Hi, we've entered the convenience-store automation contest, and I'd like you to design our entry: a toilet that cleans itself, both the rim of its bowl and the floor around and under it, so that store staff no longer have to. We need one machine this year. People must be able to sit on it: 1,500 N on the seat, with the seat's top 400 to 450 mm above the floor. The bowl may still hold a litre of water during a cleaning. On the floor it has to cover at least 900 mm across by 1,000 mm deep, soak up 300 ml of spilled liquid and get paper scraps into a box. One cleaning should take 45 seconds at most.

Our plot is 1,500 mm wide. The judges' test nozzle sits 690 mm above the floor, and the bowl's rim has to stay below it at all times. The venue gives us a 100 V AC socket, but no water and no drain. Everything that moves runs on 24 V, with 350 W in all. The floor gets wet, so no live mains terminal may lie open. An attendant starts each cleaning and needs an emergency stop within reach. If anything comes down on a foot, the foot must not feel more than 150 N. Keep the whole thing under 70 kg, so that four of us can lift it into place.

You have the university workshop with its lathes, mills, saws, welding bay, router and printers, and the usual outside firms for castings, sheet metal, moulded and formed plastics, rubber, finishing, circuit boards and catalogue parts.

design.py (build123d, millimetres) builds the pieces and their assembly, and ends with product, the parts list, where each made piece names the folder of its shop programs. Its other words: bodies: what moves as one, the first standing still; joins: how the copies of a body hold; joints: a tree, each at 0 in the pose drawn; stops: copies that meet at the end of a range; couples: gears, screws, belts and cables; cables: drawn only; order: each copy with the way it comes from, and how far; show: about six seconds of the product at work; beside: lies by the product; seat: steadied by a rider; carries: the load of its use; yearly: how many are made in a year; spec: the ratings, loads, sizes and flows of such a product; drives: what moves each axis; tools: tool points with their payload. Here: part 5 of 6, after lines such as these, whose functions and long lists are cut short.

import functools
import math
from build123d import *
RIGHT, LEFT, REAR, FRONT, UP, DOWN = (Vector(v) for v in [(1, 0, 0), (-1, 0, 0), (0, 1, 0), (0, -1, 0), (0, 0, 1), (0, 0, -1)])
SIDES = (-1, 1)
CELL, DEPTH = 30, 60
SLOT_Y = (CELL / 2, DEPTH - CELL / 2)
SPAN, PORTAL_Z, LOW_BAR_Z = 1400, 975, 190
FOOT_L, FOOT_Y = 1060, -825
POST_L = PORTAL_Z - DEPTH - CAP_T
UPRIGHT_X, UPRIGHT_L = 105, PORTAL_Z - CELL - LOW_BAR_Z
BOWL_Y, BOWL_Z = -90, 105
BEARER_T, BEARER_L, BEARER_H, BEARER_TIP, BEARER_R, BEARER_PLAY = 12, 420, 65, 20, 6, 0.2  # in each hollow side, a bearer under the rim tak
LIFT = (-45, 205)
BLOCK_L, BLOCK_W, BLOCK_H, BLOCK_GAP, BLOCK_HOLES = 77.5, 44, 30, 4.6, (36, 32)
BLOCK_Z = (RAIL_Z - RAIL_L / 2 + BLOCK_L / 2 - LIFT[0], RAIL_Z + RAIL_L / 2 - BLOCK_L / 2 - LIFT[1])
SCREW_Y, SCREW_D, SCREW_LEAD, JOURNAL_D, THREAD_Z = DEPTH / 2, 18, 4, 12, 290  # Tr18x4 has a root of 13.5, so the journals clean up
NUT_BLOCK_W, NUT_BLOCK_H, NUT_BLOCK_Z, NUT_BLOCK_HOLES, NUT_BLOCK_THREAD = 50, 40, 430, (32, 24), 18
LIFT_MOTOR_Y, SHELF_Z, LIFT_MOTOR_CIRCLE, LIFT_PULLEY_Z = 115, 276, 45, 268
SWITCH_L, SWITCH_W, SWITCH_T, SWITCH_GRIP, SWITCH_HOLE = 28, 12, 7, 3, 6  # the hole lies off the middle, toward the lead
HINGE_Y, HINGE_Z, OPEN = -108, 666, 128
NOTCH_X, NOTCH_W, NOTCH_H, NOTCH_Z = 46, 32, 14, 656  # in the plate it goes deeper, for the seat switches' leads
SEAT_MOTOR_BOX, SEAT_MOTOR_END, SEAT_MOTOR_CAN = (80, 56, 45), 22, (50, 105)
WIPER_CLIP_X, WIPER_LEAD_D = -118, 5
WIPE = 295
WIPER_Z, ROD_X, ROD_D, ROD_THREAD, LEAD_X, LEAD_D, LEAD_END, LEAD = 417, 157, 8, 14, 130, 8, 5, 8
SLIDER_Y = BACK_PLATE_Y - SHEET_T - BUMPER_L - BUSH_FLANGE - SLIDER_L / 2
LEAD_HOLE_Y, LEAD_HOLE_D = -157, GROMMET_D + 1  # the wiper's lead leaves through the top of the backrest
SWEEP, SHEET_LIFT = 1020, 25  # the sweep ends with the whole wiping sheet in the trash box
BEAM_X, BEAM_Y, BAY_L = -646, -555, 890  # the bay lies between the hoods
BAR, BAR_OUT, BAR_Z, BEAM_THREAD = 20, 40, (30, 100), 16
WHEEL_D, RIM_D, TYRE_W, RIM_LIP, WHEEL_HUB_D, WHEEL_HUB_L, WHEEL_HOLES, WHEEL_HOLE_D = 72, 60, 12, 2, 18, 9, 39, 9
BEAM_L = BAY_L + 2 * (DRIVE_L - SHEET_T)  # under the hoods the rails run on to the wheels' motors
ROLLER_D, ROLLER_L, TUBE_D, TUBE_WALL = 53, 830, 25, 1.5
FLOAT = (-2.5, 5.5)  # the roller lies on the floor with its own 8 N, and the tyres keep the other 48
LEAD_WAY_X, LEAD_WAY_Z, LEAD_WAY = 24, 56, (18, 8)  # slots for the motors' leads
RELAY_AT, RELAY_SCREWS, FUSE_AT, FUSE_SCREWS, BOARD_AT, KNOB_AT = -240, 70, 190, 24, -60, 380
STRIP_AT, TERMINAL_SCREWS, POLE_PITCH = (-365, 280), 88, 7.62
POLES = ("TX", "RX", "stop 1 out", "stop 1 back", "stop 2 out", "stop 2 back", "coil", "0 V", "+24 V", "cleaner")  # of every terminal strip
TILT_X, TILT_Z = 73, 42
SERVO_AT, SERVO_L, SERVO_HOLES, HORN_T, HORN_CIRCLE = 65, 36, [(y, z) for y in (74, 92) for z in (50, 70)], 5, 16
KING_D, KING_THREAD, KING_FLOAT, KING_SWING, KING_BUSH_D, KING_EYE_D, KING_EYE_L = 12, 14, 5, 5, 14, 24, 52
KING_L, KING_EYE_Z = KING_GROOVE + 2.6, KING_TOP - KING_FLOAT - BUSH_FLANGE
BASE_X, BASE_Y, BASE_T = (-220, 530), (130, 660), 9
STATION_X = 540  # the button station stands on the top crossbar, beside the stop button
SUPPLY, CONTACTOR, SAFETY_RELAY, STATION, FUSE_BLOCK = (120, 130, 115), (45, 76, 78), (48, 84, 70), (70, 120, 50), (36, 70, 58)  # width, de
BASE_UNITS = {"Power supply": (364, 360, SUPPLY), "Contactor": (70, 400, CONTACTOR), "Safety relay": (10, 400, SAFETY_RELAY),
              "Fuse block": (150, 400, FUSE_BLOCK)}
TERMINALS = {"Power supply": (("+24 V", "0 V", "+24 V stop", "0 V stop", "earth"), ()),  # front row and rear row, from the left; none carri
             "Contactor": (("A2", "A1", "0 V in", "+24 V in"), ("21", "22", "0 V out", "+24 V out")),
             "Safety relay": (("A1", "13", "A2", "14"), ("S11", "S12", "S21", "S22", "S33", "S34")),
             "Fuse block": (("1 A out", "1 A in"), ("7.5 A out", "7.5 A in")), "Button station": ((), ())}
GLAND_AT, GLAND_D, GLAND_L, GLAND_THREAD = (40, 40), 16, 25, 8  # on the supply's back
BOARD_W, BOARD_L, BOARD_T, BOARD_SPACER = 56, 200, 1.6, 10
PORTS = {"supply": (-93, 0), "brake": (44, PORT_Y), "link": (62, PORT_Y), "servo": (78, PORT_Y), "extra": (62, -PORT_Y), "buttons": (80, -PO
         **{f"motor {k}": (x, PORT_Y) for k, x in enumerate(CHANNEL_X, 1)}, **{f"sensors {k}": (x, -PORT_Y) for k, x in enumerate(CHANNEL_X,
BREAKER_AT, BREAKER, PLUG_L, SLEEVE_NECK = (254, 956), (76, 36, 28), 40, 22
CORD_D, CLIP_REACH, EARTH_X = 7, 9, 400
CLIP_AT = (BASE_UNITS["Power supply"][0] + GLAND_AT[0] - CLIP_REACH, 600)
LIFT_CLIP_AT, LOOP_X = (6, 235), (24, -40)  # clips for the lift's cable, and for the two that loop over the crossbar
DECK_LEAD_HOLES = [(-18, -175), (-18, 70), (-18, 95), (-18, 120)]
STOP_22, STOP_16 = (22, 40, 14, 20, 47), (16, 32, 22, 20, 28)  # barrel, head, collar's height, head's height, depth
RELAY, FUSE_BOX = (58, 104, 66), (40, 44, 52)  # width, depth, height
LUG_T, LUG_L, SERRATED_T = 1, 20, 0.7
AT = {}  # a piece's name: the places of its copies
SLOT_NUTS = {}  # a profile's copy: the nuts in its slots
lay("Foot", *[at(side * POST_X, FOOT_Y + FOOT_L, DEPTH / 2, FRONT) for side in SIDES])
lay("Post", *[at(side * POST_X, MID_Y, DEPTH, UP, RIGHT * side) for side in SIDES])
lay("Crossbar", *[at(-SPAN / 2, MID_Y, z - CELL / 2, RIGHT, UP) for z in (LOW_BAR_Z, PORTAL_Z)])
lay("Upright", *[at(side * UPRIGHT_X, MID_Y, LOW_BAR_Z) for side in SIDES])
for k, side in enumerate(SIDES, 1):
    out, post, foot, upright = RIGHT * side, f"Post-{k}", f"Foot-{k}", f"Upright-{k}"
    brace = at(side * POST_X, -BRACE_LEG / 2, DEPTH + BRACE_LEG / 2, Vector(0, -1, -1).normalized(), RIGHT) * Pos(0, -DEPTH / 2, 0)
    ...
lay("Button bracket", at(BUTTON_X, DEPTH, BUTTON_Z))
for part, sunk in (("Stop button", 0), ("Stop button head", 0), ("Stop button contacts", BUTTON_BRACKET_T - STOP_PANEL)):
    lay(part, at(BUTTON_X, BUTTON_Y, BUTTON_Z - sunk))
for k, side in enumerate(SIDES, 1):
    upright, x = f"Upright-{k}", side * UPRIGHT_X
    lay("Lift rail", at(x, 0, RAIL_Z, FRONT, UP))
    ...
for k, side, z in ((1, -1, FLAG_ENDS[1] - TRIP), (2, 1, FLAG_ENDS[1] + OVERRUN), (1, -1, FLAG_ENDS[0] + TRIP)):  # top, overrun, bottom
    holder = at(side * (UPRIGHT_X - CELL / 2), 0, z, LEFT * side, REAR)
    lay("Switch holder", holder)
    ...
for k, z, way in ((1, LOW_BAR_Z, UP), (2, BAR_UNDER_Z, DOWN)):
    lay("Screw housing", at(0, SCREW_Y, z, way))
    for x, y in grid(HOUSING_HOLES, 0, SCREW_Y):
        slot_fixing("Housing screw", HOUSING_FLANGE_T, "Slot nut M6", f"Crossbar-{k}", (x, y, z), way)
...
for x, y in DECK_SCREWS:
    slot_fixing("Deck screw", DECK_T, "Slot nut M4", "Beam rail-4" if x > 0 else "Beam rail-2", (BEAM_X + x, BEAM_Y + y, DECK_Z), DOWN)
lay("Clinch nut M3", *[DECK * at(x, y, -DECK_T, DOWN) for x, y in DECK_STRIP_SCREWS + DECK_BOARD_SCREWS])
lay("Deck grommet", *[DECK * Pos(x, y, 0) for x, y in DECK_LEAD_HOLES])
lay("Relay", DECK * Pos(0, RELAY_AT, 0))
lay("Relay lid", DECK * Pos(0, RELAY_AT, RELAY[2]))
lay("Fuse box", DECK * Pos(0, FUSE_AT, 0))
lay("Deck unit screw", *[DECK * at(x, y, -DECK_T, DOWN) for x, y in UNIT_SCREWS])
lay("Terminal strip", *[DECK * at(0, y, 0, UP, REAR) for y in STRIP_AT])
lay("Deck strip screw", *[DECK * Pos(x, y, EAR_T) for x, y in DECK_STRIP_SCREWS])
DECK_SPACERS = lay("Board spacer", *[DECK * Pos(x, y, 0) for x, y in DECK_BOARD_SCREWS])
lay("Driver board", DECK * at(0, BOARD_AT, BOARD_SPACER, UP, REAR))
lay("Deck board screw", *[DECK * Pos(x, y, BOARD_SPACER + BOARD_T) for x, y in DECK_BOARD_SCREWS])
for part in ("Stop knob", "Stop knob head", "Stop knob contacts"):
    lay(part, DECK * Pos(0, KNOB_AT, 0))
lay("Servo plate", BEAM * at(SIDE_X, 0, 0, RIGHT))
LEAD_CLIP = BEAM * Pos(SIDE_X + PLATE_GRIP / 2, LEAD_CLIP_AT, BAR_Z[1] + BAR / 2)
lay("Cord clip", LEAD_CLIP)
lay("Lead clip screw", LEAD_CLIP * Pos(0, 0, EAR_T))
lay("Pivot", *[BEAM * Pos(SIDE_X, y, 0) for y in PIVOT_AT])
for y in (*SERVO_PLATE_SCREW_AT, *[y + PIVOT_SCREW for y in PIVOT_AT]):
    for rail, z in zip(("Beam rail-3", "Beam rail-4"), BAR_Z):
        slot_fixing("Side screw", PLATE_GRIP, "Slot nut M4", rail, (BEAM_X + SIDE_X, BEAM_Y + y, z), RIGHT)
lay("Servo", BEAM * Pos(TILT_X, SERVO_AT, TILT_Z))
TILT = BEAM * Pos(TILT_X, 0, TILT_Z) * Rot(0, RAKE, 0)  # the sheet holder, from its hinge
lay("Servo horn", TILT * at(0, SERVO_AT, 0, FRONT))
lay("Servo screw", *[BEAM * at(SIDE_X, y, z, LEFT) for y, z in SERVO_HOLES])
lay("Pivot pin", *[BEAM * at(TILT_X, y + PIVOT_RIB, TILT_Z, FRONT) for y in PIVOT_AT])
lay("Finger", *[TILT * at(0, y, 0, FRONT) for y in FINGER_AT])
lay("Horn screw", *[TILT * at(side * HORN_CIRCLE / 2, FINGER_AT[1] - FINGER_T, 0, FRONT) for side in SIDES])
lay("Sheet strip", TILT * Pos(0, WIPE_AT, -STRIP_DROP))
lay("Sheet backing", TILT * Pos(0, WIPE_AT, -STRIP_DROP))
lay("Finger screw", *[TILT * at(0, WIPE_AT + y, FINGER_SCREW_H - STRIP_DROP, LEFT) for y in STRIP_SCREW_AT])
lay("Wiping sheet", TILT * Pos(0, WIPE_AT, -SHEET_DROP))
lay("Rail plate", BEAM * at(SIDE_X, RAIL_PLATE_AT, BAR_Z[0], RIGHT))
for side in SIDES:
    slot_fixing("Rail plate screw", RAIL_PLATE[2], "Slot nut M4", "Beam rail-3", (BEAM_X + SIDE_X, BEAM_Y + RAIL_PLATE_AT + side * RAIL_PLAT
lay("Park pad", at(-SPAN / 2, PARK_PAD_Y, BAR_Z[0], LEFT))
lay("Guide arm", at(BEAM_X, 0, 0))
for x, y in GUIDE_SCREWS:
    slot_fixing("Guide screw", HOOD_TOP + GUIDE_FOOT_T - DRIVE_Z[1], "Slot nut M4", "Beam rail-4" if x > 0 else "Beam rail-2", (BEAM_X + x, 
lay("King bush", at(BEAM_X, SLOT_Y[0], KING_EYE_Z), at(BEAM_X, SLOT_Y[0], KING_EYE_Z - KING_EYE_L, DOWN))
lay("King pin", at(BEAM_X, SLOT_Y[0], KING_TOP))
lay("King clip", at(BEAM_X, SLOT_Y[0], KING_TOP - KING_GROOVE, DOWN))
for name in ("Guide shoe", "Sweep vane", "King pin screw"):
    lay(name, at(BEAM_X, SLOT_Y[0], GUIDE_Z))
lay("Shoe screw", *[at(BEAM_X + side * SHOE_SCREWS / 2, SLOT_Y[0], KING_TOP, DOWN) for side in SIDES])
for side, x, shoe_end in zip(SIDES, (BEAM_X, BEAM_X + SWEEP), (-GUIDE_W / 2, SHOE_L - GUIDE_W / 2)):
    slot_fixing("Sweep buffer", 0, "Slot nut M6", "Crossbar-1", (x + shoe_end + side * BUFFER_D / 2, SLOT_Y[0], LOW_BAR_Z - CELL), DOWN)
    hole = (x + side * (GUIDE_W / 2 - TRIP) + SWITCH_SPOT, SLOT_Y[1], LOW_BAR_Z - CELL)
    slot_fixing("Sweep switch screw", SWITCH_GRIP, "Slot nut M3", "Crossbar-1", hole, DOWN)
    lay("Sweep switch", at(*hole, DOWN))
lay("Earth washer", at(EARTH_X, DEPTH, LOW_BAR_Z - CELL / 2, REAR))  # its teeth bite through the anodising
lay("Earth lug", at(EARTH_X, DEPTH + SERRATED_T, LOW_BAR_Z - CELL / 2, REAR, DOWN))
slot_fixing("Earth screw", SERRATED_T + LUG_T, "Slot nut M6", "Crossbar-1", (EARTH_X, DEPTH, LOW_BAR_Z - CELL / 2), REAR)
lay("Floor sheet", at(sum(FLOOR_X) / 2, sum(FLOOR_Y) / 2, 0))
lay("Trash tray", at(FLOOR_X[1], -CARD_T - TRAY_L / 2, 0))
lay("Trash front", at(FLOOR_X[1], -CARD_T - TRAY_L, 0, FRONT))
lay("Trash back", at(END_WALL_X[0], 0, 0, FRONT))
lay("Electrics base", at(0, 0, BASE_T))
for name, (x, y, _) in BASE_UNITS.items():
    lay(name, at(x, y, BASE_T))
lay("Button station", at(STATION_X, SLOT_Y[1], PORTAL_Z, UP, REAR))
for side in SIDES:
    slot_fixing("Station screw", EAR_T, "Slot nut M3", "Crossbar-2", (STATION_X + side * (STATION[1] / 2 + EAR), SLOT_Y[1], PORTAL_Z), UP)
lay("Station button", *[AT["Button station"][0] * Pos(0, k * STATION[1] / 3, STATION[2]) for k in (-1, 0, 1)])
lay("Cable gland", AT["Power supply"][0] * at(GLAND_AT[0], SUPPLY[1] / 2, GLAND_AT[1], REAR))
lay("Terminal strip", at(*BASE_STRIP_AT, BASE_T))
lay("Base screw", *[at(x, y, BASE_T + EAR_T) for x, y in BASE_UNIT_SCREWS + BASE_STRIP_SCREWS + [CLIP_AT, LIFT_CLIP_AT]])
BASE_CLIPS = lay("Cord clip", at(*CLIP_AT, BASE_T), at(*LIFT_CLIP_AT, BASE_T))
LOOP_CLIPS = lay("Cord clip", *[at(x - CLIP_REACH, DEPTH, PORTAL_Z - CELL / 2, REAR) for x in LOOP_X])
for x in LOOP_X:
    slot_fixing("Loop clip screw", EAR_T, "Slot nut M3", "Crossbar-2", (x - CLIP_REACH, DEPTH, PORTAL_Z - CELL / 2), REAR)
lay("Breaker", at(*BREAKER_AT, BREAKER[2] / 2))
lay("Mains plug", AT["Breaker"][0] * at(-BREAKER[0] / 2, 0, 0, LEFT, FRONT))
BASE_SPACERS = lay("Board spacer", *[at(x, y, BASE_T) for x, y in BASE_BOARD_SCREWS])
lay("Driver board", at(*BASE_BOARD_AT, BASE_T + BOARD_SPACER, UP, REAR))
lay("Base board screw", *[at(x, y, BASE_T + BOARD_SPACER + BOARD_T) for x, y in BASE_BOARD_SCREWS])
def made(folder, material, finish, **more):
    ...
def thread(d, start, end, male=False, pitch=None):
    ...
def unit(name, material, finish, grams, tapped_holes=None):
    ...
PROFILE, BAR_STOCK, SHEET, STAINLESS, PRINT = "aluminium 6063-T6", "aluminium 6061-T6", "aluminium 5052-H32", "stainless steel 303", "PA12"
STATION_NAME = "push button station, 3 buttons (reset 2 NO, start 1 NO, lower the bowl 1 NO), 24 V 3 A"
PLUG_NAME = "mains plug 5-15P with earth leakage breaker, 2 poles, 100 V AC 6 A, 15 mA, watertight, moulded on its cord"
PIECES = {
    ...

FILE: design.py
    "Rail plate": unit("flat joining plate 96 x 18 x 2 for profile 20", "mild steel", "zinc steel", 26),
    "Rail plate screw": {"bought": "ISO4762 M4x8"},
    "Park pad": {"bought": "FOOT 16x4"},
    "Guide arm": made("guide_arm", PRINT, "#77736f plastic"),
    "Guide screw": {"bought": "ISO4762 M4x16"},
    "King bush": unit("flanged polymer bush 12 x 14 x 10", "acetal (POM)", "dark grey plastic", 0.8),
    "King pin": made("king_pin", STAINLESS, "stainless steel"),
    "King clip": {"bought": "DIN6799 9"},
    "King pin screw": {"bought": "ISO10642 M5x16"},
    "Sweep vane": made("sweep_vane", "mild steel S235", "zinc steel"),
    "Guide shoe": made("guide_shoe", "acetal (POM)", "white plastic"),
    "Shoe screw": {"bought": "ISO4762 M4x14"},
    # Floor sheet, trash box and electrics
    "Floor sheet": made("floor_sheet", "ABS", "#c9cdcb plastic"),
    "Trash tray": made("trash_tray", "card", "#8a6a45 paint", inside="#e2dcdc paint"),
    "Trash front": made("trash_front", "card", "#8a6a45 paint"),
    "Trash back": made("trash_back", "card", "#e2dcdc paint"),
    "Electrics base": made("electrics_base", "plywood", "#dcdadc paint"),
    "Power supply": unit("potted power supply 100 V AC to 24 V 350 W, 14.6 A, with fuse, mains side watertight", "aluminium", "black paint", 1700,
                         [thread(GLAND_D, (GLAND_AT[0], SUPPLY[1] / 2, GLAND_AT[1]), (GLAND_AT[0], SUPPLY[1] / 2 - GLAND_THREAD - 2, GLAND_AT[1]), pitch=1.5)]),
    "Cable gland": {"bought": "GLAND M16"},
    "Contactor": unit("safety contactor, coil 24 V 3 W, 2 x 25 A DC, with mirror contact", "PA6", "black plastic", 380),
    "Safety relay": unit("safety relay 24 V 2 W, two channels with cross-fault check, monitored reset, output 3 A", "PA6", "light grey plastic", 190),
    "Breaker": unit(PLUG_NAME, "PC", "black plastic", 110),
    "Fuse block": unit("fuse block, 2 ways, 32 V, with fuses 7.5 A and 1 A", "PA6", "black plastic", 70),
    "Button station": unit(STATION_NAME, "ABS", "light grey plastic", 150),
    "Station button": unit(STATION_NAME, "PA6", "green plastic", 20),
    "Station screw": {"bought": "ISO4762 M3x10"},
    "Mains plug": unit(PLUG_NAME, "PVC", "#8c8a88 plastic", 25),
    "Cord clip": unit("nylon P-clip for a 7 mm cord", "PA6", "white plastic", 1),
    "Earth lug": unit("earth lug M6, crimped, 2 mm2", "copper", "tin", 1.5),
    "Earth screw": {"bought": "ISO4762 M6x8"},
    "Loop clip screw": {"bought": "ISO4762 M3x10"},
    "Earth washer": unit("serrated lock washer DIN 6798 A, M6, stainless", "stainless steel", "stainless steel", 0.4),
    "Base screw": {"bought": "TAPPING 2.9x9.5"},
    "Base board screw": {"bought": "TAPPING 2.9x19"},
}

def every(*names):
    """All copies of these pieces; a name that ends in a number is one copy."""
    return [copy for name in names for copy in ([f"{name}-{k + 1}" for k in range(len(AT[name]))] if name in AT else [name])]


def some(name, *numbers):
    return [f"{name}-{k}" for k in numbers]


def pairs(first, second, how):
    """Joins each copy of second to its share of first's copies."""
    one, other = every(first), every(second)
    return [[one[k * len(one) // len(other)], copy, how] for k, copy in enumerate(other)]


BODIES = {
    "frame": [],
    "lift screw": every("Lift screw", "Lock nut", "Hanging bearing inner ring", "Steady bearing inner ring", "Lift screw pulley", "Lift pulley grub-1"),
    "lift rotor": every("Lift motor shaft", "Lift motor pulley", "Lift pulley grub-2"),
    "carriage": every("Rail block", "Riser", "Riser screw", "Riser fixing screw", "Rail guard", "Rail guard screw", "Carriage plate", "Nut block", "Nut block screw", "Lift nut", "Lift nut screw", "Nut switch", "Nut switch screw", "Flag", "Flag screw",
                      "Gas spring tube", "Spring standoff-2", "Spring screw-2", "Chain guard", "Chain guard screw", "Wiper clip", "Wiper clip screw",
                      "Basin", "Drain bung", "Side strip", "Rim bearer", "Bearer screw", "Strip spacer", "Strip screw", "Hinge block", "Hinge block screw", "Hinge bearing outer ring", "Seat switch", "Seat switch screw",
                      "Hinge cover", "Hinge cover screw", "Motor mount", "Mount screw", "Seat motor", "Seat motor screw", "Chain"),
    "seat rotor": every("Seat motor shaft", "Motor sprocket", "Sprocket grub"),
    "seat": every("Hinge shaft", "Hinge bearing inner ring", "Hinge sleeve", "Hinge arm", "Arm shim", "Hinge pin", "Hinge sprocket", "Cam", "Cam grub", "Seat cover", "Arm screw", "Skirt screw",
                  "Seat liner", "Back plate", "Seat grommet", "Left rail", "Right rail", "Side rail screw", "Front tie", "Guide rod", "Rod screw", "Rod bumper", "Screw bush", "Wiper switch", "Wiper switch screw",
                  "Wiper motor", "Wiper motor screw", "Wiper belt", "Back panel", "Panel standoff", "Panel screw") + ARM_NUTS + RAIL_NUTS,
    "wiper": every("Slider", "Slider bush", "Wiper nut", "Wiper nut screw", "Wiper target", "Wiper plate", "Wiper pad", "Wiper plate screw"),
    "left wiper screw": ["Wiper screw-1", "Wiper screw pulley-1", "Wiper pulley grub-1"],
    "right wiper screw": ["Wiper screw-2", "Wiper screw pulley-2", "Wiper pulley grub-2"],
    "wiper rotor": every("Wiper motor shaft", "Wiper motor pulley", "Wiper pulley grub-3"),
    "shoe": every("Guide shoe", "Shoe screw", "Sweep vane", "King pin", "King pin screw", "King clip"),
    "floor cleaner": every("Beam rail", "Drive bracket", "Beam screw", "Hood", "Rear hood", "Hood screw", "Wheel motor", "Wheel motor screw", "Carrier post", "Carrier post screw",
                           "Deck", "Clinch nut M3", "Deck grommet", "Deck screw", "Slot nut M4", "Relay", "Relay lid", "Fuse box", "Deck unit screw", "Deck strip screw",
                           "Driver board-1", "Deck board screw", "Stop knob", "Stop knob head", "Stop knob contacts", "Servo plate", "Pivot", "Pivot pin", "Side screw", "Servo", "Servo screw",
                           "Cord clip-1", "Lead clip screw", "Rail plate", "Rail plate screw", "Guide arm", "Guide screw", "King bush") + some("Terminal strip", 1, 2) + DECK_SPACERS + HOOD_NUTS,
    "roller carriers": every("Roller carrier", "Roller bearing outer ring", "Roller motor", "Roller motor screw", "Roller belt"),
    "front wheel": ["Wheel motor shaft-1", "Wheel-1", "Tyre-1", "Wheel grub-1"],
    "rear wheel": ["Wheel motor shaft-2", "Wheel-2", "Tyre-2", "Wheel grub-2"],
    "roller": every("Roller tube", "Roller sleeve", "Roller stub", "Roller bearing inner ring", "Roller pulley", "Roller pulley grub-1"),
    "roller rotor": every("Roller motor shaft", "Roller motor pulley", "Roller pulley grub-2"),
    "sheet holder": every("Servo horn", "Horn screw", "Finger", "Finger screw", "Sheet strip", "Sheet backing", "Wiping sheet"),
}

JOINS = [
    *[[profile, f"End cap-{k}", "press"] for k, profile in enumerate(("Foot-1", "Foot-1", "Post-1", "Foot-2", "Foot-2", "Post-2"), 1)],  # the pegs' crush ribs are left off
    *pairs("Screw housing-1", "Steady bearing outer ring", "press"), *pairs("Screw housing-2", "Hanging bearing outer ring", "press"),
    *pairs("Stop post", "Lift buffer", "press"),
    ["Lift nut-1", "Nut block-1", "rests"],  # the carriage only lies on the nut: a foot under the bowl gets 70 N, its weight less the gas spring's push, and not the motor's force
    ["Basin-1", "Drain bung-1", "press"], ["Foot-1", "Park pad-1", "glue"], *pairs("Guide arm", "King bush", "press"),
    *pairs("Hinge block", "Hinge bearing outer ring", "press"), *pairs("Hinge shaft", "Hinge bearing inner ring", "press"),
    *pairs("Hinge shaft", "Hinge pin", "press"),
    *pairs("Guide rod", "Rod bumper", "press"), *pairs("Slider", "Slider bush", "snap"),
    *[[plate, f"Screw bush-{k}", "press"] for k, plate in enumerate(("Front tie-1", "Back plate-1") * 2, 1)],
    ["Slider-2", "Wiper target-1", "glue"], ["Seat cover-1", "Seat liner-1", "glue"],
    *[[sheet, nut, "press"] for sheet, nuts in (("Back plate-1", ARM_NUTS), ("Left rail-1", RAIL_NUTS[:1]), ("Right rail-1", RAIL_NUTS[1:]), ("Deck-1", every("Clinch nut M3")),
                                                ("Drive bracket-1", HOOD_NUTS)) for nut in nuts],
    *pairs("Roller carrier", "Roller bearing outer ring", "press"), *pairs("Roller stub", "Roller bearing inner ring", "press"),
    *pairs("Roller tube", "Roller stub", "glue"), *pairs("Wheel", "Tyre", "glue"), ["Sheet strip-1", "Sheet backing-1", "glue"],
    *pairs("Pivot", "Pivot pin", "press"), *pairs("Deck", "Deck grommet", "snap"), *pairs("Back plate", "Seat grommet", "snap"),
    # Sheet, sleeve and pad lie on peelable double-sided tape, so that they are changed without a tool; called glue
    ["Sheet backing-1", "Wiping sheet-1", "glue"], ["Roller tube-1", "Roller sleeve-1", "glue"], ["Wiper plate-1", "Wiper pad-1", "glue"],
    *[["Trash tray-1", other, "glue"] for other in ("Trash front-1", "Trash back-1", "Floor sheet-1")], ["Trash back-1", "Crossbar-1", "glue"],
]


def joint(name, kind, on, moves, point, axis, span=None):
    return {"name": name, "type": kind, "on": on, "moves": moves, "at": list(point), "axis": list(axis), **({"range": list(span)} if span else {})}


def spindle(body, on, copy, axis):
    """An endless hinge about the axis of a copy."""
    name, number = copy.rsplit("-", 1)
    return joint(body, "hinge", on, body, AT[name][int(number) - 1].position, axis)


JOINTS = [
    joint("lift", "slide", "frame", "carriage", (0, -BLOCK_H, sum(BLOCK_Z) / 2), UP, LIFT),
    spindle("lift screw", "frame", "Lift screw pulley-1", UP),
    spindle("lift rotor", "frame", "Lift motor pulley-1", UP),
    joint("seat", "hinge", "carriage", "seat", (0, HINGE_Y, HINGE_Z), LEFT, (0, OPEN)),
    spindle("seat rotor", "carriage", "Motor sprocket-1", LEFT),
    joint("wipe", "slide", "seat", "wiper", (0, SLIDER_Y, WIPER_Z), FRONT, (0, WIPE)),
    spindle("left wiper screw", "seat", "Wiper screw-1", REAR),
    spindle("right wiper screw", "seat", "Wiper screw-2", REAR),
    spindle("wiper rotor", "seat", "Wiper motor pulley-1", REAR),
    {**joint("sweep", "slide", "frame", "shoe", (BEAM_X, SLOT_Y[0], LOW_BAR_Z - CELL), RIGHT, (0, SWEEP)), "after": {"lift": LIFT[1]}},
    {**joint("king pin", "turn-slide", "shoe", "floor cleaner", (BEAM_X, SLOT_Y[0], KING_EYE_Z), UP), "range": {"slide": [-KING_FLOAT, KING_FLOAT], "turn": [-KING_SWING, KING_SWING]},
     "after": {"lift": LIFT[1], "sweep": SWEEP / 2}, "holds_by": "load"},  # the wheels set both: the height by the floor, the swing by their encoders
    spindle("front wheel", "floor cleaner", "Wheel-1", REAR),
    spindle("rear wheel", "floor cleaner", "Wheel-2", REAR),
    {**joint("roller float", "slide", "floor cleaner", "roller carriers", (BEAM_X, BEAM_Y, sum(BAR_Z) / 2), UP, FLOAT), "holds_by": "load"},
    spindle("roller", "roller carriers", "Roller pulley-1", REAR),
    spindle("roller rotor", "roller carriers", "Roller motor pulley-1", REAR),
    joint("sheet lift", "hinge", "floor cleaner", "sheet holder", (BEAM_X + TILT_X, BEAM_Y + SERVO_AT, TILT_Z), FRONT, (0, SHEET_LIFT)),
]

COUPLES = [
    {"follows": "lift screw", "drive": "lift", "ratio": -360 / SCREW_LEAD, "between": ["Lift screw-1", "Lift nut-1"], "unit": True},
    {"follows": "lift rotor", "drive": "lift screw", "between": ["Lift motor pulley-1", "Lift screw pulley-1"], "belt": "Lift belt-1"},
    {"follows": "seat rotor", "drive": "seat", "between": ["Motor sprocket-1", "Hinge sprocket-1"], "belt": "Chain-1"},
    {"follows": "right wiper screw", "drive": "wipe", "ratio": 360 / LEAD, "between": ["Wiper screw-2", "Wiper nut-2"], "unit": True},
    {"follows": "left wiper screw", "drive": "wipe", "ratio": 360 / LEAD, "between": ["Wiper screw-1", "Wiper nut-1"], "unit": True},  # the one belt drives this screw too
    {"follows": "wiper rotor", "drive": "right wiper screw", "between": ["Wiper motor pulley-1", "Wiper screw pulley-2"], "belt": "Wiper belt-1"},
    *[{"follows": wheel, "drive": "sweep", "ratio": 360 / (math.pi * WHEEL_D), "between": [tyre, "Floor sheet-1"], "friction": True}
      for wheel, tyre in (("front wheel", "Tyre-1"), ("rear wheel", "Tyre-2"))],
    {"follows": "roller rotor", "drive": "roller", "between": ["Roller motor pulley-1", "Roller pulley-1"], "belt": "Roller belt-1"},
]

DRIVES = [
    {"joint": "lift", "by": ["Lift motor-1", "Lift motor shaft-1"], "rated": 550, "peak": 1100, "speed": 50, "brake": True},  # 1.1 N m on a lead of 4, at 33%
    {"joint": "seat", "by": ["Seat motor-1", "Seat motor shaft-1"], "rated": 15, "peak": 20, "speed": 44, "brake": True},  # 13 N m x 12 / 10 to open; it shuts by its weight, and is driven that way with 2 N m at most
    {"joint": "wipe", "by": ["Wiper motor-1", "Wiper motor shaft-1"], "rated": 30, "peak": 60, "speed": 100},  # 0.35 N m x 16 / 60 on a lead of 8, at 45%
    {"joint": "sweep", "by": ["Wheel motor-2", "Wheel motor shaft-2"], "rated": 27, "peak": 40, "speed": 180},  # 2 x 0.5 N m on wheels of 72; one of the two motors is named
    {"joint": "roller", "by": ["Roller motor-1", "Roller motor shaft-1"], "rated": 0.95, "peak": 2.2, "speed": 180},  # 0.5 N m x 40 / 20
    {"joint": "sheet lift", "by": ["Servo-1", "Servo horn-1"], "rated": 0.7, "peak": 3.3, "speed": 200},
]


def cable(d, finish, *way):
    """A cable along corner points, each rounded off; a body's name stands before the points that move with it."""
    corners = []
    for step in way:
        if isinstance(step, str):
            body = step
        else:
            corners.append((body, Vector(step)))
    legs = [b - a for (_, a), (_, b) in zip(corners, corners[1:])]
    room = [leg.length / (1 if k in (0, len(legs) - 1) else 2) for k, leg in enumerate(legs)]
    through = [(*corners[0], legs[0])]
    for k, (body, corner) in enumerate(corners[1:-1]):
        reach = min(room[k], room[k + 1], 20 * d)
        through += [(body, corner - legs[k].normalized() * reach, legs[k]), (body, corner + legs[k + 1].normalized() * reach, legs[k + 1])]
    through.append((*corners[-1], legs[-1]))
    kept = [now for now, after in zip(through, through[1:]) if (after[1] - now[1]).length > d / 2] + through[-1:]
    return {"d": d, "finish": finish, "through": [[body, list(point), list(way.normalized())] for body, point, way in kept]}


def spot(copy, x, y, z):
    name, number = copy.rsplit("-", 1)
    return (AT[name][int(number) - 1] * Pos(x, y, z)).position


def above(point, z):
    """A point, and the corner straight over it."""
    return [point, Vector(point.X, point.Y, z)]


def port(board, name, z, along=0, across=0):
    x, y = PORTS[name]
    return above(spot(f"Driver board-{board}", x + along, y + across, BOARD_T), z)


def pole(strip, name, side, z):
    return above(spot(f"Terminal strip-{strip}", (POLES.index(name) - (len(POLES) - 1) / 2) * POLE_PITCH, 8 * side, 11), z)


def terminal(unit, name, z):
    width, depth, height = BASE_UNITS[unit][2]
    end, row = next((end, row) for end, row in zip(SIDES, TERMINALS[unit]) if name in row)
    return above(spot(f"{unit}-1", (row.index(name) - (len(row) - 1) / 2) * width / (len(row) + 0.5), end * (depth / 2 - 8), height - 15), z)


def beam(*points):
    return [(BEAM * Pos(*point)).position for point in points]


def jumper(d, finish, start, end, *between, body="frame"):
    return cable(d, finish, body, *start, *between, *end[::-1])


def fanned(lead, first=(), last=(), d=2):
    """A lead, and the cores that leave its first and its last end, each for its own terminal."""
    cores = [lead]
    for (body, point, way), onward, ends in ((lead["through"][0], -4 * d, first), (lead["through"][-1], 4 * d, last)):
        cores += [cable(d, lead["finish"], body, point, Vector(point) + Vector(way) * onward, *end[::-1]) for end in ends]
    return cores


def hung(*runs):
    """One cable of several runs, which hangs free from each to the next."""
    return {**runs[0], "through": [step for run in runs for step in run["through"]]}


def over_bar(x):
    """Up through a clip behind the top crossbar, and over it; the loop that follows is the slack for the lift."""
    return [(x, DEPTH + CORD_D / 2 + 1, PORTAL_Z - CELL / 2 + z) for z in (-45, 52)] + [(x, -20, PORTAL_Z + 32)]


def with_cores(lead, *sockets):
    """A motor's cable, and the cores that leave it near the board for sockets of their own."""
    body, point, way = next(step for step in lead["through"] if step[2][2] < 0.5)
    return [lead, *[cable(2.5, lead["finish"], body, point, Vector(point) - Vector(way) * 15, *socket[::-1]) for socket in sockets]]


BLACK, RED, GREY, WHITE, GREEN = "black rubber", "#b01820 plastic", "#8c8a88 plastic", "white plastic", "green plastic"
CORD_X, CORD_Z, LAID = CLIP_AT[0] + CLIP_REACH, BASE_T + CORD_D / 2 + 1, BASE_T + 3
CORD_END = spot("Cable gland-1", 0, 0, -GLAND_THREAD)
STOP_POLES = [spot("Stop button contacts-1", x, 0, -STOP_22[4]) for x in (-16, 16)]
SEAT_ENCODER, WIPER_ENCODER = spot("Seat motor-1", -170, 0, -SEAT_MOTOR_BOX[2] / 2), spot("Wiper motor-1", -99, 0, -16.5)
WIPER_RING = spot("Wiper clip-1", CLIP_REACH, 0, WIPER_LEAD_D / 2 + 1)
STOP_CORES = [f"stop {k} {way}" for k in (1, 2) for way in ("out", "back")]
TRAILING = ("TX", "RX", *STOP_CORES, "0 V", "cleaner")  # the cores of the trailing lead, which join like poles of strips 2 and 3
SUPPLY_PINS = (("+24 V", RED, 2.54), ("0 V", BLACK, -2.54))

COIL = [(110 + (95 - 2 * k) * x, 215 + (68 - 2 * k) * y, LAID + 2 + 2.2 * k) for k, (x, y) in enumerate([(-1, 1), (-1, -1), (1, -1), (1, 1)] * 2)]  # spare length

# Rails
#   100 V AC, 6 A: Mains plug with its Breaker (both poles, 15 mA) > cord, 3 x 1.25 mm2 > Cable gland, which clamps it > potted Power supply. No mains core or terminal lies open.
#     The supply's earth terminal goes on to the Earth lug on the frame.
#   24 V, 1 A, stop circuit: Power supply > Fuse block > Safety relay (A1, A2).
#     Channel 1: S11 > Stop button > "stop 1 out" > trailing lead > Stop knob > "stop 1 back" > S12; channel 2 likewise, from S21 to S22. A short between cores trips the relay.
#     Reset: S33 > reset button > mirror contact of the Contactor (21, 22) > S34. Coil: overrun Lift switch > contact 13, 14 of the relay > Contactor (A1, A2).
#     The reset button's second contact bridges the overrun switch alone, so that the lift can back off it.
#   24 V, 14.6 A, drives: Power supply > Contactor > Terminal strip-3 ("+24 V", "0 V") > Driver board-2 (fuse 10 A), in 2 mm2. Either stop button drops the contactor, and so every drive.
#     A reset only gives the power back. Nothing moves, homing included, until the start button is pressed; each press runs one cleaning.
#     The start button must be held until the bowl is up; letting go before that stops every drive.
#   24 V, 5 A, floor cleaner: Terminal strip-3 > Fuse block (7.5 A) > "cleaner" > trailing lead, 0.75 mm2 > Terminal strip-2 > Fuse box (5 A) > Relay > Terminal strip-1 > Driver board-1.
#     The Relay's coil: Fuse box (2 A) > "+24 V" of strip 2 > third contact of the Stop knob > "coil".
#   24 V, 0.3 A for switches and buttons, and 1.1 A for the brakes or the servo: resettable fuses on each board.
#   5 V, 0.5 A: the converter on each board feeds its controller and the encoders.
# Driver board-2, on the electrics base; each bridge is two BTN8982 with current sensing
#   bridge 1, brake output, sensors 1: Lift motor (4.2 A, 8.4 A peak), its brake (0.3 A) and encoder, by the lift cable; the Lift switches by their own leads
#   bridge 2, brake output, sensors 2: Seat motor (1.1 A, 1.4 A peak), its brake (0.2 A), its encoder and both Seat switches, by the seat cable over the crossbar
#     A third pin of its terminal leads the closing current through a resistor, which allows 0.28 A, half of it the motor's idle current; a stall reverses it.
#   nut socket: the Nut switch, by the seat cable; it reverses the descent when the bowl rests on something and the nut drops away
#   bridge 3, sensors 3: Wiper motor (0.6 A, 1.2 A peak), its encoder and both Wiper switches, by the wiper cable through the top of the backrest
#   extra socket: both Sweep switches; buttons socket: start and lower; link: serial line to the floor cleaner, with TX and RX crossed in the plug on Driver board-1
#   The bowl is lowered only while its button is held and the floor cleaner is parked, and the sweep runs only with the bowl up.
# Both boards are alike, so each has sockets that stay empty. A lead is drawn to the middle of its plug
# Driver board-1, on the floor cleaner
#   bridges 1, 2, 3 and sensors 1, 2, 3: front Wheel motor, rear Wheel motor and Roller motor (0.4 A, 1 A peak) with their encoders; servo socket: Servo (24 V and data)
CABLES = [
    # Mains and 24 V on the base
    cable(CORD_D, BLACK, "frame", spot("Breaker-1", BREAKER[0] / 2 + SLEEVE_NECK, 0, 0), (CORD_X + 30, BREAKER_AT[1], 12), (CORD_X, 800, CORD_D / 2), (CORD_X, 700, CORD_Z), (CORD_X, 550, CORD_Z),
          (CORD_X, 500, CORD_END.Z), CORD_END),
    cable(3, GREEN, "frame", *terminal("Power supply", "earth", 145), (EARTH_X, 240, 145), (EARTH_X, 190, 60), (EARTH_X, DEPTH + SERRATED_T + 2.6, 60), spot("Earth lug-1", LUG_L, 0, 2.6)),
    *fanned(cable(12, GREY, "frame", (295, 335, 190), (250, 330, 185), (200, 315, 105), (120, 325, 105)), [terminal("Power supply", name, 150) for name, _, _ in SUPPLY_PINS],
            [terminal("Contactor", f"{name} in", 105) for name, _, _ in SUPPLY_PINS], 3.5),
    *[jumper(3.5, colour, terminal("Contactor", f"{name} out", 105), pole(3, name, -1, 70)) for name, colour, _ in SUPPLY_PINS],
    *[jumper(3.5, colour, pole(3, name, -1, 50), port(2, "supply", 62 - pin, across=pin), (-20 - pin, 475 + pin, 48), (-20 - pin, 345 - pin, 52)) for name, colour, pin in SUPPLY_PINS],
    jumper(3, RED, pole(3, "+24 V", 1, 90), terminal("Fuse block", "7.5 A in", 90)),
    jumper(3, RED, terminal("Fuse block", "7.5 A out", 80), pole(3, "cleaner", -1, 60)),
    # Stop circuit
    jumper(2.5, WHITE, terminal("Power supply", "+24 V stop", 160), terminal("Fuse block", "1 A in", 110), (280, 285, 150)),
    jumper(2.5, WHITE, terminal("Power supply", "0 V stop", 175), terminal("Contactor", "A2", 135), (280, 280, 160)),
    jumper(2.5, RED, terminal("Fuse block", "1 A out", 125), terminal("Safety relay", "A1", 125)),
    *[jumper(2.5, colour, terminal("Safety relay", first, z), terminal("Contactor", second, z)) for colour, first, second, z in ((BLACK, "A2", "A2", 100), (RED, "14", "A1", 110), (RED, "S34", "22", 100))],
    *[core for k, corner in enumerate(STOP_POLES) for core in fanned(
        cable(4, RED, "frame", corner, corner + DOWN * 80, (648 + 5 * k, 85, 640), (676 + 5 * k, 85, 500), (756, 85 + 5 * k, 300), (752, 90 + 5 * k, 130), (660, 170 + 6 * k, LAID),
              (470, 200 + 6 * k, LAID), (240 + 6 * k, 290, LAID), (200 + 6 * k, 475 + 6 * k, LAID), (130, 475 + 6 * k, 120), (70, 475 + 6 * k, 120)),
        last=[terminal("Safety relay", f"S{k + 1}1", 110), pole(3, f"stop {k + 1} out", -1, 90)])],
    *[jumper(2, RED, pole(3, f"stop {k} back", -1, 80), terminal("Safety relay", f"S{k}2", 95)) for k in (1, 2)],
    *fanned(cable(5, GREY, "frame", spot("Button station-1", STATION[0] / 2, -20, 25), (STATION_X + 20, 105, 1000), (STATION_X + 20, 105, 420), (300, 300, 320), (200, 400, 150)),
            last=[terminal("Safety relay", "S33", 120), terminal("Contactor", "21", 120), terminal("Safety relay", "13", 120), terminal("Fuse block", "1 A out", 140)]),
    cable(4, GREY, "frame", spot("Button station-1", STATION[0] / 2, 35, 25), (STATION_X - 35, 105, 1000), (STATION_X - 35, 105, 440), (280, 310, 340), *port(2, "buttons", 130)[::-1]),
    # Lift
    *with_cores(cable(CORD_D, GREY, "frame", *port(2, "motor 1", 110), (-40, 320, 110), *[(LIFT_CLIP_AT[0] + CLIP_REACH, LIFT_CLIP_AT[1] + y, CORD_Z) for y in (70, 5, -45)], *COIL[1:],
                      (10, 230, 60), (0, 190, 520), (0, LIFT_MOTOR_Y, 520), spot("Lift motor-1", 0, 0, -186)),
                port(2, "sensors 1", 95), port(2, "brake", 115)),
    *[core for k, x, ending, ends in ((1, -80, port(2, "sensors 1", 80, -4)[::-1], ()), (3, -76, port(2, "sensors 1", 70, 4)[::-1], ()),
                                      (2, 80, [(5, 335, 105)], [terminal("Safety relay", name, 100) for name in ("A1", "13", "A2")]))
      for core in fanned(cable(3, BLACK, "frame", spot(f"Lift switch-{k}", SWITCH_L / 2 - SWITCH_HOLE, 0, SWITCH_T / 2), spot(f"Lift switch-{k}", 50, 0, SWITCH_T / 2),
                               (x, 72, 540), (1.7 * x, 72, 420), (1.7 * x, 90, 100), (0, 280, 80), *ending), last=ends, d=1.5)],
    # Seat and rim wiper
    *with_cores(hung(cable(CORD_D, BLACK, "frame", *port(2, "motor 2", 90), (60, 250, 90), (128, 100, 150), (128, 72, 640), (30, 76, 860), *over_bar(LOOP_X[0]), (85, -50, 1005), (95, -50, 945)),
                     cable(CORD_D, BLACK, "carriage", (20, -30, 680), (20, -30, SEAT_ENCODER.Z), SEAT_ENCODER + Vector(21, 6, 0))),
                port(2, "sensors 2", 85), port(2, "brake", 100), port(2, "nut", 105)),
    cable(2.5, BLACK, "carriage", spot("Nut switch-1", 8, 0, 3.5), spot("Nut switch-1", 25, 0, 3.5), (30, -60, NUT_BLOCK_Z - 28), (30, -60, SEAT_ENCODER.Z), SEAT_ENCODER + Vector(19, -11, -3)),
    *[cable(2.5, BLACK, "carriage", spot(f"Seat switch-{k}", 8, 0, 3.5), (NOTCH_X + 6 * side, BOWL_Y - 3.5, HINGE_Z), (NOTCH_X + 6 * side, -58 + 2 * side, HINGE_Z), (16, -58 + 2 * side, 655),
            (16, -58 + 2 * side, SEAT_ENCODER.Z + 4), SEAT_ENCODER + Vector(19 + side, -11 + 2 * side, 4)) for k, side in enumerate(SIDES, 1)],

    *with_cores(hung(cable(WIPER_LEAD_D, BLACK, "frame", *port(2, "motor 3", 100), (66, 256, 100), (136, 104, 150), (136, 72, 650), (-24, 76, 860), *over_bar(LOOP_X[1]), (-62, -48, 990), (-66, -48, 940)),
                     cable(WIPER_LEAD_D, BLACK, "carriage", WIPER_RING + Vector(0, 32, 14), WIPER_RING + Vector(0, 32, -76), WIPER_RING + DOWN * 76, WIPER_RING + UP * 30, (-100, -58, 745), (-55, -58, 750)),
                     cable(WIPER_LEAD_D, BLACK, "seat", (0, LEAD_HOLE_Y, 655), (0, LEAD_HOLE_Y, 565), (-80, LEAD_HOLE_Y, 565), (WIPER_ENCODER.X, WIPER_ENCODER.Y, 555), WIPER_ENCODER + UP * 12.5)),
                port(2, "sensors 3", 95)),
    *[cable(2.5, BLACK, "seat", spot(f"Wiper switch-{k}", 8, 0, 3.5), *run, (172 - 3 * k, -194, 440), (150, -194 + 3 * k, 545), (-92, -194 + 3 * k, 545), WIPER_ENCODER + Vector(5, 3 * k - 4, 12.5))
      for k, run in ((1, [(174, -196, WIPER_Z)]), (2, [(174, -490, WIPER_Z), (174, -470, 429), (174, -215, 429)]))],
    # Sweep switches
    *[cable(3, BLACK, "frame", spot(f"Sweep switch-{k}", 8, 0, 3.5), spot(f"Sweep switch-{k}", 45, 0, 3.5), *run, (-20 + 4 * k, 290, 62), *port(2, "extra", 75, 5 * k - 7.5)[::-1])
      for k, run in ((1, [(BEAM_X + 70, 66, 157), (BEAM_X + 110, 64, 175), (-200, 64, 175), (-100, 200, 60)]), (2, [(460, 100, 150), (280, 150, 30)]))],
    # The trailing lead, and its serial line at each end
    *fanned(cable(CORD_D, BLACK, "floor cleaner", *beam((36, STRIP_AT[1], 135), (66, STRIP_AT[1], 135), (62, 215, 125)), *[(LEAD_CLIP * Pos(CLIP_REACH, y, CORD_D / 2 + 1)).position for y in (55, -55)],
                  *beam((112, -10, 60), (150, -130, 20)), "sheet holder", *beam((122, -250, 28), (98, -350, 15), (98, -640, 15)), "floor cleaner", *beam((104, -760, CORD_D / 2)),
                  "frame", (-20, -1640, CORD_D / 2), (660, -1560, CORD_D / 2), (660, 40, CORD_D / 2), (650, 100, LAID + 2), (600, 170, LAID + 2), (270, 230, LAID + 6), (230, 440, 190), (130, 590, 80), (60, 590, 70), (60, 560, 70)),
            [pole(2, name, -1, 128) for name in TRAILING], [pole(3, name, 1, 55) for name in TRAILING]),
    *fanned(cable(4, WHITE, "frame", (5, 500, 65), *port(2, "link", 65)[::-1]), [pole(3, name, -1, 50) for name in ("TX", "RX")], d=1.5),
    *fanned(cable(4, WHITE, "floor cleaner", *beam((-27, 215, 132), (-27, 150, 138)), *port(1, "link", 145)[::-1]), [pole(2, name, 1, 128) for name in ("TX", "RX")], d=1.5),
    # Floor cleaner
    *[jumper(3, RED, pole(2, name, 1, z), above(spot("Fuse box-1", x, 10, FUSE_BOX[2]), z), body="floor cleaner") for name, x, z in (("cleaner", 10, 160), ("+24 V", -10, 155))],
    cable(3, RED, "floor cleaner", *beam((12, FUSE_AT - FUSE_BOX[1] / 2, 118), (12, 100, 118), (24, 0, 140), (-12, -100, 140), (12, -150, 125), (12, RELAY_AT + RELAY[1] / 2, 125))),
    *[cable(3, colour, "floor cleaner", *pole(2, name, 1, 125), *beam((-38 - x, 240, 125), (-38 - x, 120, 116), (-38 - x, -130, 116), (-14 - 2 * x, -160, 140), (-14 - 2 * x, RELAY_AT + RELAY[1] / 2, 140)))
      for name, colour, x in (("coil", RED, 0), ("0 V", BLACK, 4))],
    *[cable(3, colour, "floor cleaner", *beam((3 * pin, RELAY_AT - RELAY[1] / 2, 125), (3 * pin, -318, 125)), *pole(1, name, 1, 125)[::-1]) for name, colour, pin in SUPPLY_PINS],
    *[jumper(3, colour, pole(1, name, -1, 128), port(1, "supply", 140, across=pin), *beam((40 + pin, -335, 128), (40 + pin, -300, 114), (40 + pin, -190, 116)), body="floor cleaner") for name, colour, pin in SUPPLY_PINS],
    *fanned(cable(6, RED, "floor cleaner", spot("Stop knob contacts-1", 9, -0.6 * STOP_16[0], 6 - STOP_16[4]),
                  *beam((9, 330, 68), (-18, 170, 68), (*DECK_LEAD_HOLES[3], 68), (*DECK_LEAD_HOLES[3], 108), (*DECK_LEAD_HOLES[3], 145), (-40, 170, 138), (-40, 215, 138), (-32, 250, 140))),
            last=[pole(2, name, 1, 130) for name in (*STOP_CORES, "coil", "+24 V")]),
    *[part for k, (colour, z, hole, side, end, encoder) in enumerate((
        (RED, 135, DECK_LEAD_HOLES[0], -1, -1, [(-16, -483, 46)]),
        (RED, 130, DECK_LEAD_HOLES[1], 1, 1, [(16, 483, 46)]),
        (BLACK, 140, DECK_LEAD_HOLES[2], -1, 1, [(-32, 507, 62), (-32, 507, 84), (-16, 507, 84)])), 1)
      for part in with_cores(cable(4, colour, "floor cleaner", *port(1, f"motor {k}", z), *beam((*hole, z), (*hole, 92), (*hole, 64), (side * LEAD_WAY_X, end * 330, 66), (side * LEAD_WAY_X, end * 410, LEAD_WAY_Z),
                                                                                              (side * LEAD_WAY_X, end * 470, LEAD_WAY_Z), *encoder)), port(1, f"sensors {k}", z))],
    cable(4, BLACK, "floor cleaner", *beam((TILT_X, SERVO_AT + SERVO_L / 2, TILT_Z + 38), (TILT_X, SERVO_AT + SERVO_L / 2, 150)), *port(1, "servo", 150)[::-1]),
]


def put(way, travel, *names):
    return {"put": every(*names), "from": list(way), "travel": travel}


def axially(travel, *names, first=None):
    """Steps that bring each copy in along its own axis, as a screw goes in; into a narrow place, from the side first."""
    ways = {}
    for copy in every(*names):
        name, number = copy.rsplit("-", 1)
        ways.setdefault(tuple(round(v, 3) + 0 for v in Plane(AT[name][int(number) - 1]).z_dir), []).append(copy)
    return [{"put": copies, "path": [list(Vector(way) * travel), list(first * 150)]} if first else put(way, travel, *copies) for way, copies in ways.items()]


def group(name, way, travel, *steps):
    return [{"group": name, "steps": list(steps)}, put(way, travel, "@" + name)]


def loaded(profile, way, travel, length, *more):
    """A profile whose nuts are slid in from its end before it is put."""
    name, number = profile.rsplit("-", 1)
    along = Plane(AT[name][int(number) - 1]).z_dir
    return group(profile.lower().replace("-", " "), way, travel, {"put": [profile]}, put(along, length, *SLOT_NUTS[profile], *more))


def looped(name):
    """The chain is closed here; then its motor, like a belt's, is drawn back in its slots and tightened. An endless belt is hung on its shafts before their bearings shut it in, and only slipped onto its pulleys here"""
    return {"put": every(name), "in_place": "wound"}


def drive_end(k, out):
    """A drive bracket with its wheel's motor."""
    return group(f"drive end {k}", out, 80, {"put": [f"Drive bracket-{k}"]}, *[put(DOWN, 10, *HOOD_NUTS)] * (k == 1),
                 put(-out, 50, f"Wheel motor-{k}", f"Wheel motor shaft-{k}"), *axially(12, *some("Wheel motor screw", 3 * k - 2, 3 * k - 1, 3 * k)))


def carrier(k, out, *more):
    return group(f"carrier {k}", out, 30, {"put": [f"Roller carrier-{k}"]}, put(-out, 15, f"Roller bearing outer ring-{k}", f"Roller bearing inner ring-{k}"), *more)


def lower_rail(k, *posts):
    """A lower beam rail with the two posts that stand on it."""
    nuts = [put(FRONT, BEAM_L, *SLOT_NUTS[f"Beam rail-{k}"])] if f"Beam rail-{k}" in SLOT_NUTS else []
    return group(f"beam rail {k}", DOWN, 60, {"put": [f"Beam rail-{k}"]}, *nuts, put(UP, 10, *some("Carrier post", *posts)), *axially(35, *some("Carrier post screw", *posts)))


def slider(k):
    return group(f"slider {k}", UP, 40, {"put": [f"Slider-{k}"]}, *axially(15, *some("Slider bush", 2 * k - 1, 2 * k), f"Wiper nut-{k}"), *axially(20, *some("Wiper nut screw", 2 * k - 1, 2 * k)))


def wheel(k, out):
    return group(f"wheel {k}", out, 25, {"put": [f"Wheel-{k}"]}, put(out, 20, f"Tyre-{k}"))


PARK_NUT = SLOT_NUTS["Crossbar-1"][-5]  # the nut that shuts the guide shoe in
COVERED = some("Rail screw", 2, 4, 5, 10, 12, 13)  # the rail blocks are pushed up for these
LIFT_FRAME = [
    *group("low crossbar", UP, 50, {"put": ["Crossbar-1"]}, put(RIGHT, SPAN, *[nut for nut in SLOT_NUTS["Crossbar-1"] if nut != PARK_NUT]), *axially(15, "Sweep switch"), *axially(15, "Sweep switch screw"),
           *group("guide", LEFT, 220, {"put": ["Sweep vane-1"]}, put(DOWN, 10, "King pin"), *axially(20, "King pin screw"), put(UP, 10, "Guide shoe"), *axially(20, "Shoe screw"),
                  *group("guide arm", DOWN, 70, {"put": ["Guide arm-1"]}, *axially(15, "King bush")), put(LEFT, 20, "King clip")),
           put(LEFT, 100, PARK_NUT), *axially(15, "Sweep buffer", "Earth washer", "Spring washer"), *axially(15, "Earth lug"), *axially(15, "Earth screw", "Spring standoff-1")),
    *loaded("Upright-1", UP, 50, UPRIGHT_L), *loaded("Upright-2", UP, 50, UPRIGHT_L),
    put(UP, 70, *some("Corner bracket", 1, 6)), *axially(20, *some("Bracket screw", 1, 2, 11, 12)),
    *group("steady", UP, 50, {"put": ["Screw housing-1"]}, put(DOWN, 45, "Steady bearing inner ring", "Steady bearing outer ring")), *axially(20, *some("Housing screw", 1, 2, 3, 4)),
    *group("lift screw", UP, 30, {"put": ["Lift screw-1"]},
           *group("nut", UP, 620, {"put": ["Nut block-1"]}, put(DOWN, 35, "Lift nut", "Nut switch"), *axially(95, "Lift nut screw", "Nut switch screw")),
           put(DOWN, 60, "Lift screw pulley"), *axially(15, "Lift pulley grub-1"),
           *group("hanger", UP, 45, {"put": ["Screw housing-2"]}, *[put(UP, 45, f"Hanging bearing inner ring-{k}", f"Hanging bearing outer ring-{k}") for k in (1, 2)]),
           put(UP, 30, "Lock nut")),
    *loaded("Crossbar-2", UP, 50, SPAN), *axially(20, *some("Housing screw", 5, 6, 7, 8)),
    put(DOWN, 70, *some("Corner bracket", 2, 7)), *axially(35, *some("Bracket screw", 3, 4, 13, 14), first=FRONT),
    *loaded("Post-1", LEFT, 50, POST_L), *loaded("Post-2", RIGHT, 50, POST_L), *axially(50, "End screw"),
    put(DOWN, 70, *some("Corner bracket", 3, 8)), *axially(35, *some("Bracket screw", 5, 6, 15, 16), first=FRONT),
]

HINGE = [
    {"put": ["Hinge shaft-1"]}, put(LEFT, 120, "Hinge sprocket"), *axially(35, "Hinge pin-2"), put(RIGHT, 180, "Cam-1"), put(RIGHT, 90, "Cam-2"), *axially(10, "Cam grub"),
    *group("hinge block 3", LEFT, 90, {"put": ["Hinge block-3"]}, put(RIGHT, 15, "Hinge bearing inner ring-3", "Hinge bearing outer ring-3")),
    *[step for k, out in ((1, LEFT), (2, RIGHT)) for step in (
        *group(f"hinge block {k}", out, 45, {"put": [f"Hinge block-{k}"]}, put(out, 15, f"Hinge bearing inner ring-{k}", f"Hinge bearing outer ring-{k}")),
        put(out, 30, f"Hinge sleeve-{k}"), put(out, 25, f"Hinge arm-{k}"))],
    *axially(35, "Hinge pin-1", "Hinge pin-3"),
]

CARRIAGE = [
    {"put": ["Carriage plate-1"]}, put(REAR, 20, "Riser"), *axially(25, "Riser fixing screw", "Spring standoff-2"), put(FRONT, 20, "Seat switch"), *axially(15, "Seat switch screw"),
    *group("hinge", FRONT, 40, *HINGE), *axially(25, "Hinge block screw"),
    *group("seat drive", REAR, 40, {"put": ["Motor mount-1"]}, put(RIGHT, 70, "Seat motor", "Seat motor shaft"), *axially(15, "Seat motor screw"), put(LEFT, 25, "Motor sprocket"), *axially(12, "Sprocket grub")),
    *axially(15, "Mount screw"), looped("Chain"), put(FRONT, 60, "Hinge cover"), *axially(25, "Hinge cover screw"), put(REAR, 90, "Chain guard", "Flag", "Wiper clip"),
    *axially(20, "Chain guard screw", "Flag screw", "Wiper clip screw"),
    put(UP, 30, "Rail guard"), *axially(50, "Rail guard screw"),
]

SUBFRAME = [
    {"put": ["Wiper plate-1"]}, *slider(1), *slider(2), *axially(15, "Wiper plate screw", "Wiper target"), put(DOWN, 20, "Wiper pad"),
    put(FRONT, 420, "Guide rod", "Wiper screw"), put(FRONT, 20, *some("Rod bumper", 1, 3)), put(REAR, 20, *some("Rod bumper", 2, 4)),
    *group("left rail", LEFT, 50, {"put": ["Left rail-1"]}, put(FRONT, 10, RAIL_NUTS[0])),
    *group("right rail", RIGHT, 50, {"put": ["Right rail-1"]}, put(FRONT, 10, RAIL_NUTS[1]), put(LEFT, 15, "Wiper switch"), *axially(12, "Wiper switch screw")),
    *group("tie", FRONT, 20, {"put": ["Front tie-1"]}, put(REAR, 10, *some("Screw bush", 1, 3))),
    *group("back plate", REAR, 60, {"put": ["Back plate-1"]}, put(DOWN, 10, *ARM_NUTS), put(UP, 15, "Seat grommet"), put(FRONT, 10, *some("Screw bush", 2, 4)), put(FRONT, 35, "Wiper motor", "Wiper motor shaft"), *axially(12, "Wiper motor screw")),
    *axially(20, "Rod screw", "Side rail screw"), put(REAR, 30, "Wiper screw pulley", "Wiper motor pulley"), *axially(15, "Wiper pulley grub"), looped("Wiper belt"),
    *axially(15, "Panel standoff"), put(REAR, 20, "Back panel"), *axially(15, "Panel screw"),
]

CLEANER = [
    *group("deck", UP, 40, {"put": ["Deck-1"]}, put(DOWN, 10, "Clinch nut M3"), put(UP, 15, "Deck grommet"), *loaded("Beam rail-2", UP, 30, BEAM_L), *loaded("Beam rail-4", UP, 30, BEAM_L), *axially(15, "Deck screw"),
           put(UP, 40, "Relay", "Relay lid"), put(UP, 40, "Fuse box", *some("Terminal strip", 1, 2), *DECK_SPACERS), put(UP, 40, "Driver board-1"),
           *axially(25, "Deck unit screw", "Deck strip screw", "Deck board screw"), put(UP, 40, "Stop knob", "Stop knob head"), put(DOWN, 20, "Stop knob contacts")),
    *drive_end(1, FRONT), *axially(20, *some("Beam screw", 2, 4)),
    {"group": "roller", "steps": [{"put": ["Roller tube-1"]}, put(REAR, ROLLER_L + 10, "Roller sleeve"), *axially(25, "Roller stub"), put(REAR, 40, "Roller pulley"), *axially(12, "Roller pulley grub-1"),
                                  *carrier(1, FRONT), *carrier(2, REAR, put(REAR, 30, "Roller motor", "Roller motor shaft"), *axially(12, "Roller motor screw"),
                                                               put(FRONT, 25, "Roller motor pulley"), *axially(12, "Roller pulley grub-2")),
                                  looped("Roller belt"), *lower_rail(1, 1, 4), *lower_rail(3, 2, 3)]},
    {"put": ["@roller"], "path": [[0, 4, 0], [0, 0, -110]]}, *axially(20, *some("Beam screw", 1, 3)),
    *drive_end(2, REAR), *axially(20, *some("Beam screw", 5, 6, 7, 8)),
    *wheel(1, FRONT), *wheel(2, REAR), *axially(12, "Wheel grub"), put(UP, 110, "Hood", "Rear hood"), *axially(15, "Hood screw"), put(RIGHT, 15, "Rail plate"), *axially(15, "Rail plate screw"),
    *group("servo", RIGHT, 30, {"put": ["Servo plate-1"]}, put(RIGHT, 20, "Servo", "Servo horn"), *axially(15, "Servo screw"), put(UP, 15, "Cord clip-1"), *axially(15, "Lead clip screw")),
    put(RIGHT, 30, "Pivot"), *axially(25, "Pivot pin", "Side screw"),
    {"group": "sheet holder", "steps": [{"put": ["Sheet strip-1"]}, put(Plane(TILT).z_dir, 30, "Finger"), *axially(15, "Finger screw"), put(DOWN, 10, "Sheet backing"), put(DOWN, 10, "Wiping sheet")]},
    {"put": ["@sheet holder"], "path": [[0, -12, 0], [60, 0, 0]]}, *axially(15, "Horn screw"),
]

ORDER = [
    *loaded("Foot-1", UP, 80, FOOT_L), *loaded("Foot-2", UP, 80, FOOT_L), *group("portal", UP, 80, *LIFT_FRAME),
    put(UP, 70, *some("Corner bracket", 4, 5, 9, 10)), *axially(20, *some("Bracket screw", 7, 8, 9, 10, 17, 18, 19, 20)),
    put(Vector(0, -1, 1).normalized(), 60, "Brace"), *axially(40, "Brace screw"), *axially(15, "End cap"), put(RIGHT, 10, "Park pad"),
    put(REAR, 30, "Button bracket"), *axially(15, "Button bracket screw"), put(UP, 30, "Stop button", "Stop button head"), put(DOWN, 30, "Stop button contacts"),
    put(UP, 30, "Button station", "Station button"), *axially(15, "Station screw"),
    put(FRONT, 40, "Lift rail", "Rail block"), put(FRONT, 40, *[screw for screw in every("Rail screw") if screw not in COVERED], "Stop post"),
    put(FRONT, 35, "Lift buffer"), *axially(40, "Stop post screw"), *axially(15, *LOOP_CLIPS), *axially(15, "Loop clip screw"),
    {**put(FRONT, 40, *COVERED), "aside": {block: [0, 0, rise] for block, rise in zip(every("Rail block"), (70, 100) * 2)}},
    *axially(10, "Switch holder", first=REAR), *axially(20, "Holder washer", first=REAR), *axially(32, "Holder screw", "Lift switch", first=REAR), *axially(20, "Lift switch screw", first=REAR),
    *group("lift drive", REAR, 60, {"put": ["Motor shelf-1"]}, put(UP, 45, "Lift motor", "Lift motor shaft"), *axially(15, *some("Lift motor screw", 1, 3)), put(DOWN, 35, "Lift motor pulley"), *axially(15, "Lift pulley grub-2")),
    *axially(15, "Shelf screw"), looped("Lift belt"), *axially(15, *some("Lift motor screw", 2, 4)),
    *[{"put": [name], "path": [list(out * 30), [0, 0, -6], [0, 180, 0]]} for name, out in (("Left guard-1", LEFT), ("Right guard-1", RIGHT))], *axially(20, "Guard screw"),
    put(FRONT, 20, "Gas spring rod", "Gas spring tube"), *axially(25, "Spring screw-1"),
    *group("carriage", FRONT, 130, *CARRIAGE), *axially(70, "Riser screw", "Nut block screw"),
    *group("basin", FRONT, 120, {"put": ["Basin-1"]}, put(DOWN, 30, "Drain bung"), put(REAR, BEARER_L + 60, "Rim bearer"),
           put(LEFT, 40, "Side strip-1"), put(RIGHT, 40, "Side strip-2"), *axially(70, "Bearer screw"), *axially(25, "Strip spacer")), *axially(50, "Strip screw"),
    {"group": "seat", "steps": [*SUBFRAME, *group("cover", UP, 280, {"put": ["Seat cover-1"]}, put(DOWN, 70, "Seat liner")), *axially(15, "Skirt screw")]}, put(FRONT, 520, "@seat"), put(FRONT, 45, "Arm shim"), *axially(25, "Arm screw"),
    *axially(25, "Spring screw-2"),  # only now does the carriage outweigh its gas spring
    put(FRONT, 1400, "Floor sheet"), put(FRONT, 200, "Trash back"), put(FRONT, 200, "Trash tray"), put(FRONT, 20, "Trash front"),
    *group("floor cleaner", FRONT, 1300, *CLEANER), *axially(20, "Guide screw"),
    *group("electrics", REAR, 200, {"put": ["Electrics base-1"]},
           put(UP, 30, "Power supply", "Contactor", "Safety relay", "Fuse block", "Terminal strip-3", *BASE_CLIPS, *BASE_SPACERS), put(UP, 30, "Driver board-2"), *axially(25, "Base screw", "Base board screw", "Cable gland")),
    put(REAR, 50, "Breaker", "Mains plug"),
]
